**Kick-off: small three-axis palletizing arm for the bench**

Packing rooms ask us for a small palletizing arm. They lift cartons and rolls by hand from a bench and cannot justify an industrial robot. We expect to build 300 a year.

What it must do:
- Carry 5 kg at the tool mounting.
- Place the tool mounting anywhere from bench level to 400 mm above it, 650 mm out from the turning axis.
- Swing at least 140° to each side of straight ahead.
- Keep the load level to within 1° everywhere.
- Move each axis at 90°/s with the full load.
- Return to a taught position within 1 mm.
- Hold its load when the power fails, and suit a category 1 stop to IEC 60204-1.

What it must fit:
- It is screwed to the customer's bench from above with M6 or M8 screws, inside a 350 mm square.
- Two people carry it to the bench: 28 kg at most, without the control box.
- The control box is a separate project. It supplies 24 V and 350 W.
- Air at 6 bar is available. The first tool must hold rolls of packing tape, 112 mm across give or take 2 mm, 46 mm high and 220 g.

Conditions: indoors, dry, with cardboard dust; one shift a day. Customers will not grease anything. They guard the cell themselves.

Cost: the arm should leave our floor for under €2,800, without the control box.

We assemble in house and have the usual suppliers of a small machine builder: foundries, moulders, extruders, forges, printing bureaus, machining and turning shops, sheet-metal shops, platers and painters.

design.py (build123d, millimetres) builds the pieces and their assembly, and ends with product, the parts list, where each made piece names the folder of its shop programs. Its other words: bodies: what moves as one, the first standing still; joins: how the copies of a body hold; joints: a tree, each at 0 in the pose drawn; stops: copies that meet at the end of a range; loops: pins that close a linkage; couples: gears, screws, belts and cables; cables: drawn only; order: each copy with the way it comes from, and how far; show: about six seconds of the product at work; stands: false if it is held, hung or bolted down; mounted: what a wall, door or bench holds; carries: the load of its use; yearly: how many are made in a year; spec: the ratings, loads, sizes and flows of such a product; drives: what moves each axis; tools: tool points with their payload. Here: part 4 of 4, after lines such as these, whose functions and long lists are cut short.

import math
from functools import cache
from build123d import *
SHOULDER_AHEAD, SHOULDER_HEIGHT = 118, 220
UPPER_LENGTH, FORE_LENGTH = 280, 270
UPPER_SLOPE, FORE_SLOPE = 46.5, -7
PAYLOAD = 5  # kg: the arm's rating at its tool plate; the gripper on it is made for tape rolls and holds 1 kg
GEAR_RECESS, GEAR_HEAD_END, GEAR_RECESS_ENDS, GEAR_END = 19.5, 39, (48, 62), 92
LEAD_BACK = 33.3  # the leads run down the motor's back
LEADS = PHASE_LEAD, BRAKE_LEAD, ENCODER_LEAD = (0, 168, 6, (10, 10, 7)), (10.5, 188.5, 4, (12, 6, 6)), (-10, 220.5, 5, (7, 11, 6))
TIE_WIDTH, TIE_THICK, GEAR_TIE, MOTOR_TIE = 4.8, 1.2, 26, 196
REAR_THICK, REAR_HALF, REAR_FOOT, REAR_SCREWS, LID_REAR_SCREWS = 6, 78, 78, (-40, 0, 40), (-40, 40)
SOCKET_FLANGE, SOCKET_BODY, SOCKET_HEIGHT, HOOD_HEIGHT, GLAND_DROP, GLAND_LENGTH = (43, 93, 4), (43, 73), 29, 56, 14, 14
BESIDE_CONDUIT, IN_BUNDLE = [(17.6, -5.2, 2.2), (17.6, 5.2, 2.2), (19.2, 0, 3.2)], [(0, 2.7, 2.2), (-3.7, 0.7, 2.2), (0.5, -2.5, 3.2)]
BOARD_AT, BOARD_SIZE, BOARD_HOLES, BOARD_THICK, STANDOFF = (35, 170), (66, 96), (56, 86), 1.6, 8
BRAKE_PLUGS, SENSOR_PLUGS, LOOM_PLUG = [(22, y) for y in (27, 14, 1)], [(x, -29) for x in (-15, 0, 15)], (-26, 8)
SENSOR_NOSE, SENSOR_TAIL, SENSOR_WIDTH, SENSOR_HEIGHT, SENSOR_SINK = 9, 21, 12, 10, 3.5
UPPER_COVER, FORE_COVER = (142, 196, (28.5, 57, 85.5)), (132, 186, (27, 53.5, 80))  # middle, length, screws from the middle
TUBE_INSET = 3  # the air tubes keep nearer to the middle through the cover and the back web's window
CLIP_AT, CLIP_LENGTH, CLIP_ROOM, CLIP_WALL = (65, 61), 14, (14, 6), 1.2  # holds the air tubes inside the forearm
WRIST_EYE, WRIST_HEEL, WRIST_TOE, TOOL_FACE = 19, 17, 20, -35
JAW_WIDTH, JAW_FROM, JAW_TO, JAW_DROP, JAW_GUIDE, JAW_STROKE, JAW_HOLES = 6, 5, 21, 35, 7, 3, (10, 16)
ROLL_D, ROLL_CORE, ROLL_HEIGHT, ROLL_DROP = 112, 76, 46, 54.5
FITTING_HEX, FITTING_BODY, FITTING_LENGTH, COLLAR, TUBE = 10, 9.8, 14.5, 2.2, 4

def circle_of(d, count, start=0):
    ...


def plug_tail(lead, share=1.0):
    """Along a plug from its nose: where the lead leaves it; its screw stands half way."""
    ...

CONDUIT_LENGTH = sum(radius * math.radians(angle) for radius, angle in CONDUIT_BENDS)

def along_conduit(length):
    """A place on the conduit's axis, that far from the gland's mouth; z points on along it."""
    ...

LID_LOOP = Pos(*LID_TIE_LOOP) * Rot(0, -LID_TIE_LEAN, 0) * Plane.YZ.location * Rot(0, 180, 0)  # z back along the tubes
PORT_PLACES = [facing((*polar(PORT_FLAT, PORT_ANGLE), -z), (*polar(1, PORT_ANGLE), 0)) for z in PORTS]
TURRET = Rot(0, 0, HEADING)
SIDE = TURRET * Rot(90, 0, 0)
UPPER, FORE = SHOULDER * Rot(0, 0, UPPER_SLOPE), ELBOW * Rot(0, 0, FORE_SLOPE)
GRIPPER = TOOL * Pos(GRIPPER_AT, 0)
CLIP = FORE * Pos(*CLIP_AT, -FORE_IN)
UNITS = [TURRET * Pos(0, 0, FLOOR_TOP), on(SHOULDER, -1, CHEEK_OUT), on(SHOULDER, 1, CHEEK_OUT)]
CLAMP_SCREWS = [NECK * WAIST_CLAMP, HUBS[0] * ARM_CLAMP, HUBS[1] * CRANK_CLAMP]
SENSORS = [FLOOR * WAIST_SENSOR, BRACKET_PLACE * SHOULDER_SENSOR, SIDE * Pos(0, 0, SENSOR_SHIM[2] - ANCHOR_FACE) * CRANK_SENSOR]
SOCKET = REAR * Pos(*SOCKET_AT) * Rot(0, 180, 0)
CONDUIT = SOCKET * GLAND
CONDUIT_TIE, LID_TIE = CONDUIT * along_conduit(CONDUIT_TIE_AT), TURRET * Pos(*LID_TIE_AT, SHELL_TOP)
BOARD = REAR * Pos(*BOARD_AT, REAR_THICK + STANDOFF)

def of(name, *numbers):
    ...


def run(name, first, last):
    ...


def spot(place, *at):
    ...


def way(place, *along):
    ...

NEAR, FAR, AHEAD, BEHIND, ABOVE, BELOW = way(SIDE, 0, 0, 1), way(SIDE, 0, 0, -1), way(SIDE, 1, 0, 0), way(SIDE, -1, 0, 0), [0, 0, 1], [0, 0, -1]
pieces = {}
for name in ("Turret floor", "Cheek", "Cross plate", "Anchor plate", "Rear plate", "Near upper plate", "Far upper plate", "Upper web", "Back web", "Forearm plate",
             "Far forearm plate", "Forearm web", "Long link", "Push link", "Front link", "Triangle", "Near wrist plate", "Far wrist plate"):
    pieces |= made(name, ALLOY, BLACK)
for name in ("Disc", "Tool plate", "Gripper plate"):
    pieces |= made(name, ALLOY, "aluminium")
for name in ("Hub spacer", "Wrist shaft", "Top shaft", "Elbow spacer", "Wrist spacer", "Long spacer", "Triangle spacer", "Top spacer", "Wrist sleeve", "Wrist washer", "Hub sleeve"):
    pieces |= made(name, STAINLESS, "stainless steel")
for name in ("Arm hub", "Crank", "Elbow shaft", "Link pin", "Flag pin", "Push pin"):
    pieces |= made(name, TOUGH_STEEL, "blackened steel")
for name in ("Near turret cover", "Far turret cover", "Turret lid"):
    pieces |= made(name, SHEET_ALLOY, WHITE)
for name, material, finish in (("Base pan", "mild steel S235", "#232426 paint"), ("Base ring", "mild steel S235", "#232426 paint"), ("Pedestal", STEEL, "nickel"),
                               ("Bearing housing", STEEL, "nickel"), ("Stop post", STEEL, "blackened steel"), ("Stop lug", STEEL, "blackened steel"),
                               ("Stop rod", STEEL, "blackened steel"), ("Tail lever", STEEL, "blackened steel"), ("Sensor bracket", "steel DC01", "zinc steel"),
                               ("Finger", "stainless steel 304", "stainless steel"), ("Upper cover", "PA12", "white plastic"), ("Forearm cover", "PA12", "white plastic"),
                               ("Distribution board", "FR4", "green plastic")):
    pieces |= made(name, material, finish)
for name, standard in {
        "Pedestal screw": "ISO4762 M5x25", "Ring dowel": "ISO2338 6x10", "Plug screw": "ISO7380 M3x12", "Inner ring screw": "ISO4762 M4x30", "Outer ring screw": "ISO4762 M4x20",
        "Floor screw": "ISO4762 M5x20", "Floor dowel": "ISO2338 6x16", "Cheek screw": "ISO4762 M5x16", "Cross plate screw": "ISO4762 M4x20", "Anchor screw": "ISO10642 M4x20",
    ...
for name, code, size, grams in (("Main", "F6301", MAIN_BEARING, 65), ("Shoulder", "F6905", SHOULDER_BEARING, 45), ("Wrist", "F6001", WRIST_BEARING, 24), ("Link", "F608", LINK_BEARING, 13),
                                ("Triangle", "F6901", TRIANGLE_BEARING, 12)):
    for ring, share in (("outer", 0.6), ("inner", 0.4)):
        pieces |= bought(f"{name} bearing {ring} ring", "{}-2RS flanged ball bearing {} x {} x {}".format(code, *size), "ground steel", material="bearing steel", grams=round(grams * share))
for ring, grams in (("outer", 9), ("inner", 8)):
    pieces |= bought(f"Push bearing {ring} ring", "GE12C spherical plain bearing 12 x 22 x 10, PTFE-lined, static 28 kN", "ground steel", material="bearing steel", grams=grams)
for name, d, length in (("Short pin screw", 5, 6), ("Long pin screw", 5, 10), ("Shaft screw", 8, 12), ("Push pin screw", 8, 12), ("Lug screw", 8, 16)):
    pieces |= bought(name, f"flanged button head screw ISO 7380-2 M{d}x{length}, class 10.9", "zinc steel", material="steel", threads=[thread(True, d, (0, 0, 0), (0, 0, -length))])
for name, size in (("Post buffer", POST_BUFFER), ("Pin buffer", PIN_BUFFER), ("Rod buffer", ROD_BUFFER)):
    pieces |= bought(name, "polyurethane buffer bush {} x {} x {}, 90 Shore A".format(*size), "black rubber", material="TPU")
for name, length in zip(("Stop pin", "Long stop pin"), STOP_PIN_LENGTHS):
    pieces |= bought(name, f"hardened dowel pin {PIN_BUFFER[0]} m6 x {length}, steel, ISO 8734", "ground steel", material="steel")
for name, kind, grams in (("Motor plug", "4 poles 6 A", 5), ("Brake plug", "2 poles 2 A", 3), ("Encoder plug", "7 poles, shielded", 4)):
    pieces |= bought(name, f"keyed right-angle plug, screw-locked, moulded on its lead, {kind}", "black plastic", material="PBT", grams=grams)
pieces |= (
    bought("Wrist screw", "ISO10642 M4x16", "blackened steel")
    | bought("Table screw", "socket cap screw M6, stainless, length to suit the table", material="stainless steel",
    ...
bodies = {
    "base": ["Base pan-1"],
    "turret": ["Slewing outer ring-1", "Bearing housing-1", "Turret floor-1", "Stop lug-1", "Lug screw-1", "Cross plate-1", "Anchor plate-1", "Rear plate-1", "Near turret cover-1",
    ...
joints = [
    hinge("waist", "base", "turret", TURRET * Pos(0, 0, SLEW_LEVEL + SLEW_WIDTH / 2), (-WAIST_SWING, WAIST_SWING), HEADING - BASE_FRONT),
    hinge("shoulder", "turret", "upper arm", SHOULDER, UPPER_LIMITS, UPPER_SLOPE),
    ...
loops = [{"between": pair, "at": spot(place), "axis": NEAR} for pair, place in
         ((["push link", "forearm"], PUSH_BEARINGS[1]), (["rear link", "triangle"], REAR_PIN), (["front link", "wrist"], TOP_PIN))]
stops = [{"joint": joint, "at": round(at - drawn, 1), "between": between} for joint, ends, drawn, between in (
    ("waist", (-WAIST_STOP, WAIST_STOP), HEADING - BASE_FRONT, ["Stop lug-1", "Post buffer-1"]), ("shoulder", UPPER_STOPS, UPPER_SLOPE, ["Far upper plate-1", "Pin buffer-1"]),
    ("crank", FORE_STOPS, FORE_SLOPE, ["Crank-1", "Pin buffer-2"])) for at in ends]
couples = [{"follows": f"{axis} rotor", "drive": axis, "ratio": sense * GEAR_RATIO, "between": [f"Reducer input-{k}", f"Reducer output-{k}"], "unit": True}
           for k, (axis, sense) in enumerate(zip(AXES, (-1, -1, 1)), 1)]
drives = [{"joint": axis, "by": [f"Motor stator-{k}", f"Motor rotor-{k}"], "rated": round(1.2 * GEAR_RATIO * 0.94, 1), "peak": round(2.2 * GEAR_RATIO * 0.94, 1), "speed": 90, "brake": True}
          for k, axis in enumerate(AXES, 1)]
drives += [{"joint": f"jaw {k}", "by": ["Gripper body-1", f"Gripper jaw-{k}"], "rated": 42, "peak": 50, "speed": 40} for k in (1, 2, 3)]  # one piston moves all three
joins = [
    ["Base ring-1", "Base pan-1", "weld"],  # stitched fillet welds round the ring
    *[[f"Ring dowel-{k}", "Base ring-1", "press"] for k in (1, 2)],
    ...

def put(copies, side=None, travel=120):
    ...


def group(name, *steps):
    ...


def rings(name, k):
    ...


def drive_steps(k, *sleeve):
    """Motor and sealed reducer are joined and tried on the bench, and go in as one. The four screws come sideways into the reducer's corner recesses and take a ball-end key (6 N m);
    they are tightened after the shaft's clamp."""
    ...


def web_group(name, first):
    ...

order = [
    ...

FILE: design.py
    group("base", put("Base pan-1"), put("@base ring", BELOW, 60), put("Disc-1", ABOVE), put("Stop post-1", ABOVE), put("Post screw-1", BELOW)),
    put("@base"), *[{"put": [f"Table screw-{k}"], "path": [[0, 0, 15], [*out, 0]]} for k, out in enumerate(circle_of(60, 4), 1)],
    group("waist clamp", put("Waist clamp-1"), put("Waist clamp screw-1", way(CLAMP_SCREWS[0], 0, 0, 1), 40)),  # loose until the shaft is in; then tightened through the housing's wall
    group("slewing unit", put("Bearing housing-1"), put(rings("Slewing", 1), BELOW), put(run("Outer ring screw", 1, 8), BELOW), put("Pedestal-1", BELOW), put(run("Inner ring screw", 1, 8), BELOW),
          put("@waist clamp", ABOVE)),
    put("@slewing unit", ABOVE), put(run("Pedestal screw", 1, 8), ABOVE), put("Post buffer-1", ABOVE),  # the buffer overhangs the pedestal's flange
    group("near cheek", put("Cheek-1"), put("Long stop pin-1", FAR), put("Pin buffer-2", FAR)),
    group("far cheek", put("Cheek-2"), put("Stop pin-1", NEAR), put("Pin buffer-1", NEAR)),
    group("turret frame", put("Turret floor-1"), put("Floor dowel-1", BELOW), put(run("Floor dowel", 2, 6), ABOVE), put("@near cheek", ABOVE), put("@far cheek", ABOVE),
          put("Cross plate-1", AHEAD), put(of("Cross plate screw", 1, 2), NEAR), put(of("Cross plate screw", 3, 4), FAR), put(run("Cheek screw", 1, 6), BELOW),
          put("Stop lug-1", BELOW), put("Lug screw-1", ABOVE), put("Home sensor-1", BELOW), put(of("Sensor screw", 1, 2), BELOW)),
    put("@turret frame", ABOVE), put(run("Floor screw", 1, 8), ABOVE, 200),
    *drive_steps(1),

    group("arm hub", put("Arm hub-1"), put("Flag pin-1", NEAR)),
    group("stop rod", put("Stop rod-1"), put("Rod buffer-1", NEAR)),
    web_group("Upper web", 1), web_group("Forearm web", 5), web_group("Back web", 9),
    group("far upper side", put("Far upper plate-1"), put(rings("Main bearing", 2), NEAR), put("@arm hub", NEAR), put(run("Hub screw", 1, 6), FAR), put("@stop rod", NEAR),
          put("@upper web", NEAR), put(run("Web screw", 4, 6), FAR), put("Elbow shaft-1", NEAR), put("Shaft screw-2", FAR)),
    group("far forearm side", put("Far forearm plate-1"), put(rings("Wrist bearing", 2), FAR), put("@forearm web", NEAR), put(run("Web screw", 10, 12), FAR),
          put("Tube clip-1", NEAR), put("Wrist shaft-1", NEAR), put("Shaft screw-4", FAR)),
    group("gripper plate", put("Gripper plate-1"), put(of("Gripper dowel", 1, 2), BELOW)),
    group("far wrist side", put("Far wrist plate-1"), put(rings("Link bearing", 5), FAR), put("Tool plate-1", NEAR), put(of("Wrist screw", 3, 4), FAR),
          put(of("Tool dowel", 1, 2), ABOVE), put("@gripper plate", ABOVE), put(run("Tool screw", 1, 6), ABOVE),
          put("Top shaft-1", NEAR), put("Long pin screw-5", FAR), put("Top spacer-2", NEAR)),
    group("anchor", put("Anchor plate-1"), put("Link pin-1", NEAR), put("Long pin screw-1", FAR), put(of("Sensor spacer", 1, 2), NEAR), put("Home sensor-3", NEAR),
          put(of("Long sensor screw", 1, 2), NEAR), put("Sensor bracket-1", FAR), put(of("Bracket screw", 1, 2), FAR),
          put("Home sensor-2", way(SENSORS[1], 0, 0, 1)), put(of("Sensor screw", 3, 4), way(SENSORS[1], 0, 0, 1))),
    group("rear link", put("Long link-1"), put(rings("Link bearing", 1), NEAR), put(rings("Link bearing", 2), NEAR), put("@anchor", FAR), put("Short pin screw-1", NEAR)),
    group("front link", put("Front link-1"), put(rings("Link bearing", 3), NEAR)),
    group("triangle", put("Triangle-1"), put(rings("Triangle bearing", 1), NEAR), put(rings("Triangle bearing", 2), FAR), put(of("Link pin", 2, 3), NEAR), put(of("Long pin screw", 2, 3), FAR)),
    group("near wrist side", put("Near wrist plate-1"), put(rings("Link bearing", 4), NEAR)),
    group("crank", put("Crank-1"), put("Hub bush-1", FAR)),
    group("tail lever", put("Tail lever-1"), put("Tail dowel-1", NEAR)),
    group("push link", put("Push link-1"), put(rings("Push bearing", 1), FAR), put(rings("Push bearing", 2), FAR), put(of("Push pin", 1, 2), FAR),
          put("@crank", NEAR), put("@tail lever", NEAR), put(of("Push pin screw", 1, 2), NEAR)),
    group("near forearm side", put("Forearm plate-1"), put(rings("Wrist bearing", 1), NEAR)),
    group("near upper side", put("Near upper plate-1"), put(rings("Main bearing", 1), FAR), put(rings("Shoulder bearing", 1), FAR)),
    group("arm", put("@far upper side"), put("Elbow spacer-2", NEAR), put("@far forearm side", NEAR), put(["Triangle spacer-1", "Wrist spacer-2"], NEAR), put("@far wrist side", NEAR),
          put("@triangle", NEAR), put("@front link", NEAR), put("@rear link", NEAR), put(of("Short pin screw", 2, 3), NEAR),
          put(["Long spacer-1", "Hub spacer-1", "Wrist washer-2", "Top spacer-1"], NEAR), put("Wrist sleeve-1", NEAR), put("Wrist washer-1", NEAR), put("@near wrist side", NEAR),
          put(["Long pin screw-4", "Wrist spacer-1", *of("Wrist screw", 1, 2)], NEAR), put("@push link", NEAR), put("@near forearm side", NEAR),
          put(["Shaft screw-3", "Elbow spacer-1", *of("Tail screw", 1, 2), *run("Web screw", 7, 9)], NEAR),
          {"put": ["@back web"], "path": [[4 * v for v in NEAR], [40 * v for v in way(UPPER, 0, 1, 0)]]}, put(run("Back web screw", 5, 8), FAR),  # over the push link, then into the far plate
          put("@near upper side", NEAR), put(["Shaft screw-1", *run("Web screw", 1, 3), *run("Back web screw", 1, 4)], NEAR)),
    put("@arm", ABOVE, 260), put(of("Anchor screw", 1, 2), AHEAD),
    *drive_steps(2, "Hub sleeve-1"), *drive_steps(3, "Hub sleeve-2"),

    group("rear panel", put("Rear plate-1"), put(["Connector socket-1", "Connector hood-1"], BEHIND), put(run("Socket screw", 1, 4), BEHIND), put(run("Standoff", 1, 4), AHEAD),
          put("Distribution board-1", AHEAD), put(run("Board screw", 1, 4), AHEAD)),
    put("@rear panel", BEHIND), put(run("Rear plate screw", 1, 3), BEHIND), put("Conduit-1", BEHIND, 30),
    {"put": ["Motor tie-1", *of("Reducer tie", 1, 2)], "in_place": "tied"},
    put("Near turret cover-1", NEAR, 300), put("Far turret cover-1", FAR, 300), put(of("Turret cover screw", 1, 2, 5, 6), AHEAD), put(of("Turret cover screw", 3, 4, 7, 8), BEHIND),
    group("lid", put("Turret lid-1"), put(of("Lid nut", 1, 2), FAR, 30), put(of("Lid nut", 3, 4), NEAR, 30)),
    put("@lid", ABOVE, 150), put(of("Lid top screw", 1, 2), ABOVE), put(of("Lid side screw", 1, 2), NEAR), put(of("Lid side screw", 3, 4), FAR),
    put("Forearm cover-1", way(FORE, 0, 1, 0), 40), put(run("Arm cover screw", 1, 6), NEAR), put(run("Arm cover screw", 7, 12), FAR),
    put("Upper cover-1", way(UPPER, 0, 1, 0), 30), put(of("Back web screw", 9, 10), NEAR), put(of("Back web screw", 11, 12), FAR),
    group("gripper", put(["Gripper body-1", *run("Gripper jaw", 1, 3)]), put(run("Finger", 1, 3), BELOW), put(run("Finger screw", 1, 6), BELOW),
          *[put([f"Fitting body-{k}", f"Fitting collar-{k}"], way(GRIPPER * PORT_PLACES[0], 0, 0, 1), 40) for k in (1, 2)]),
    put("@gripper", BELOW), put(run("Gripper screw", 1, 3), ABOVE), put("Lid tie-1", ABOVE, 30), {"put": ["Conduit tie-1"], "in_place": "tied"}, put("Tape roll-1", BELOW),
]


# ---- Electrics. The control box (left out) feeds everything through the conduit and the 42-pole connector, 10 A a pole.
# 24 V, 14.6 A drive rail: three closed-loop drivers in the box, each on one 4-core phase lead (5 A) straight from the connector to its motor.
# 5 V, 0.1 A from each driver: its encoder, on a shielded 7-core lead from the connector (supply, A and B pairs, index).
# 24 V, 0.17 A for each brake: fused relays in the box switch both its poles, so no single short holds it open; then the board's loom, a keyed plug on the distribution board
# and a 2-core lead. A 33 V suppressor across the coil lets the brake close within 20 ms.
# 24 V, 0.1 A logic rail, fused on the board: three NPN home sensors on 3-core leads; their signals go back by the loom to the controller's inputs.
# An axis' zero is the encoder's first index after its sensor lets go. Shoulder and crank rise together to find theirs, which keeps the fold as it is.
# At its motor each lead ends in a keyed, screw-locked plug of its own shape.
# The stop button in the box gives a category 1 stop (IEC 60204-1): the drivers ramp down in 0.3 s, within the rated torque; a timed safety relay closes the brakes at 0.4 s,
# at standstill, and cuts the drive rail at 0.5 s, when they hold. Only a loss of mains closes the brakes at speed, with the motors dead:
# 90 N m, within the peak that the arm is sized for. The gripper's valve (6 bar) is outside the arm: it stays put without current, and a non-return valve sits ahead of it.
def via(body, place, point, along):
    return [body, spot(place, *point), way(place, *along)]


def in_turret(*stations):
    return [via("turret", TURRET, point, along) for point, along in stations]


def pole(across, up):
    return via("turret", SOCKET, (across, up, -REAR_THICK - 2), (0, 0, 1))


def plug(at, along=-1):
    return via("turret", BOARD, (*at, BOARD_THICK), (0, 0, along))


def motor_lead(k, lead, *rest):
    """Down the unit's back and under its tie, then toward the rear of the turret."""
    across, socket, d, _ = lead
    start = socket + plug_tail(lead)
    down = [via("turret", UNITS[k], (-LEAD_BACK, across, z), (0, 0, -1)) for z in ((start, GEAR_END + 55) if k == 0 else (start, GEAR_END, GEAR_TIE + 2))]
    turn = [via("turret", UNITS[k], (-LEAD_BACK - x, across, 5.5), (-1, 0, 0)) for x in (22.5, 60)] if k else []
    return {"d": d, "finish": "black rubber", "through": down + turn + list(rest)}


def round_waist_drive(side, level):
    """From the side of the turret to behind the waist drive."""
    return in_turret(((-15, side * 60, level), (-1, -side * 0.45, -0.1)), ((-47, side * 12, level - 10), (-0.15, -side, -0.2)))


def in_clip(lane, d):
    return via("forearm", CLIP, (0, lane, CLIP_WALL + d / 2), (1, 0, 0))


def behind_turret(k, foot, d):
    """An air tube from the table through the tie on the conduit, past the hood and through the tie on the lid."""
    x, y, _ = BESIDE_CONDUIT[k]
    return [via("turret", TURRET, (*foot, d / 2), (0.05, 0, 1)), via("turret", CONDUIT_TIE, (x, y, 0), (0, 0, -1)),
            via("turret", TURRET, (-200 - y, -42 - x, 190 + y), (0.7, 0.1, 1)), via("turret", LID_TIE * LID_LOOP, (*IN_BUNDLE[k][:2], 0), (0, 0, -1))]


def air_tube(k, across, loop, lane, *to_gripper):
    """Beside the conduit, into the upper arm's cover, over the elbow, under the forearm's cover, past the far wrist plate and down to its fitting."""
    return {"d": TUBE, "finish": "white plastic", "through": [
        *behind_turret(k, (-270 - loop, -57 - loop / 3), TUBE), *in_turret(((-52, across - 42, 320 - loop / 2), (0.6, 0.6, 1)), ((5, across, 366 - loop), (1, 0.1, 0.3))),
        *[via("upper arm", UPPER, (x, y, TUBE_INSET - across), (*along, 0)) for x, y, along in ((UPPER_COVER[0], 80, (1, -0.9)), (175, 67, (1, 0)))],
        *[via("upper arm", UPPER, (x, y, -across), (*along, 0)) for x, y, along in ((236, 66, (1, 0)), (262, 95, (0.1, 1)))],
        via("upper arm", SIDE, (196 + loop, 555 - loop, -across), (0.5, 1, 0)), via("forearm", SIDE, (275, 566 - loop, -across), (1, -0.45, 0)),
        via("forearm", FORE, (8, 88, -across), (0.7, -1, 0)), in_clip(lane, TUBE),
        via("forearm", FORE, (226, 68, -across), (1, 0.1, 0)), via("forearm", FORE, (256, 77 - loop / 2, -across - 9), (1, -loop / 30, -0.5)),
        via("forearm", FORE, (288, 65 - 1.5 * loop, -across - 19), (1, -0.25 - loop / 30, -0.1)), *to_gripper, fitting(k)]}


def fitting(k):
    return via("wrist", GRIPPER * PORT_PLACES[k], (0, 0, FITTING_LENGTH + COLLAR), (0, 0, -1))


# The air tubes are clear. From behind the turret they and the conduit lie loose on the table, 2 m to the box,
# which is their slack for the waist's swing; they are drawn only down to the table, and the leads in the conduit as one bundle
cables = [
    {"d": 18, "finish": "black rubber", "through": [via("turret", SOCKET, (0, -GLAND_DROP, SOCKET_HEIGHT), (0, 0, 1)),
                                                    *[via("turret", CONDUIT * along_conduit(share * CONDUIT_LENGTH), (0, 0, 0), (0, 0, 1)) for share in (0, 0.2, 0.6, 1)]]},
    motor_lead(0, PHASE_LEAD, pole(0, 20)), motor_lead(0, ENCODER_LEAD, pole(0, 6)), motor_lead(0, BRAKE_LEAD, plug(BRAKE_PLUGS[0])),
    motor_lead(1, PHASE_LEAD, *round_waist_drive(1, 212), pole(-10, 20)), motor_lead(1, ENCODER_LEAD, *round_waist_drive(1, 200), pole(-10, 6)), motor_lead(1, BRAKE_LEAD, plug(BRAKE_PLUGS[1])),
    motor_lead(2, PHASE_LEAD, pole(10, 20)), motor_lead(2, ENCODER_LEAD, pole(10, 6)), motor_lead(2, BRAKE_LEAD, *round_waist_drive(-1, 205), plug(BRAKE_PLUGS[2])),
    {"d": 6, "finish": "black rubber", "through": [plug(LOOM_PLUG, 1), *in_turret(((-54, -16, 160), (0, -1, -0.6))), pole(0, -16)]},
    *[{"d": 3, "finish": "black rubber", "through": [via("turret", sensor, (SENSOR_TAIL, 0, SENSOR_HEIGHT / 2), (1, 0, 0)), *in_turret(*stations), plug(at)]}
      for sensor, at, stations in zip(SENSORS, SENSOR_PLUGS[::-1], (
          [((-68, 76, 92), (-0.2, 0.4, 1)), ((-56, 70, 126), (0.3, -0.5, 1))],
          [((64, 26, 203), (-1, 0.2, -0.4)), ((25, 39, 175), (-1, 0, -0.5)), ((-35, 39, 146), (-1, 0, -0.2))],
          [((58, -17, 162), (-0.6, -0.6, -0.6)), ((20, -39, 146), (-1, 0, -0.1)), ((-22, -38, 143), (-1, 0.2, 0)), ((-48, -8, 141), (-0.3, 1, 0))]))],
    air_tube(0, 19.5, 0, -5, via("wrist", TURRET, (688, 44, 424), (1, 0.15, -0.55)), via("wrist", TURRET, (729.5, 60.6, 378), (0.1, 0.15, -1))),
    air_tube(1, 24.5, 12, -1, via("wrist", TURRET, (654, 48, 403), (1, 0.15, -0.7)), via("wrist", TURRET, (699.5, 62.6, 362), (0.75, 0.2, -1))),
    {"d": 6, "finish": "white plastic", "through": [  # spare line for a vacuum tool
        *behind_turret(2, (-276, -64), 6), *in_turret(((15, -42, 325), (1, 0.1, 1.1))),
        via("upper arm", TURRET, (114, -20, 489), (0.7, 0, 1)), via("forearm", TURRET, (250, -8, 540), (1, 0.1, -0.1)),
        via("forearm", FORE, (30, 72, -20), (1, -0.5, -0.2)), in_clip(4, 6),
        *[via("forearm", FORE, point, along) for point, along in (((226, 71, -12), (1, 0.2, 0)), ((262, 70, -40), (0.3, -0.5, -0.8)),
                                                                  ((262, 30, -52), (-0.4, -1, 0)), ((215, -22, -46), (-1, -0.7, 0)), ((135, -44, -46), (-1, -0.1, 0)))]]},
]


def over_table(lift, ahead=380):
    """The two moves that bring the wrist that far ahead of the shoulder, and the roll that far off the table."""
    rise = lift + 2 + ROLL_HEIGHT + ROLL_DROP - TOOL_FACE - SHOULDER_HEIGHT
    span, slope = math.hypot(ahead, rise), math.atan2(rise, ahead)
    upper, fore = (math.acos((a * a + span * span - b * b) / (2 * a * span)) for a, b in ((UPPER_LENGTH, FORE_LENGTH), (FORE_LENGTH, UPPER_LENGTH)))
    return {"shoulder": round(math.degrees(slope + upper) - UPPER_SLOPE, 1), "crank": round(math.degrees(slope - fore) - FORE_SLOPE, 1)}


product = {
    "name": "Three-axis palletizing arm", "yearly": 300, "pieces": pieces, "bodies": bodies, "joins": joins, "joints": joints, "stops": stops, "loops": loops, "couples": couples,
    "drives": drives, "tools": [{"on": "Tool plate-1", "at": spot(GRIPPER), "payload_kg": PAYLOAD}], "cables": cables, "order": order,
    "carries": [{"on": ["Gripper plate-1"], "newtons": round(9.81 * PAYLOAD)}], "stands": False, "mounted": ["Base pan-1", *run("Table screw", 1, 4)],
    "show": [
        {"move": {"shoulder": 25, "crank": 12}, "seconds": 1.2},
        {"move": {"waist": -90}, "seconds": 1.6},
        {"move": over_table(ROLL_HEIGHT), "seconds": 1.6},
        {"move": over_table(0), "seconds": 0.6},
        {"move": {f"jaw {k}": JAW_STROKE / 2 for k in (1, 2, 3)}, "seconds": 0.4},
        {"move": over_table(ROLL_HEIGHT) | {"work": ROLL_HEIGHT}, "seconds": 0.8},
    ],
    "spec": {"grams": 22000, "volts": 24, "watts": 350,
             "flows": [{"of": "air", "bar": 6, "in": spot(GRIPPER * port, 0, 0, FITTING_LENGTH), "out": spot(GRIPPER * port, 0, 0, -5), "bore": 2} for port in PORT_PLACES]},
}
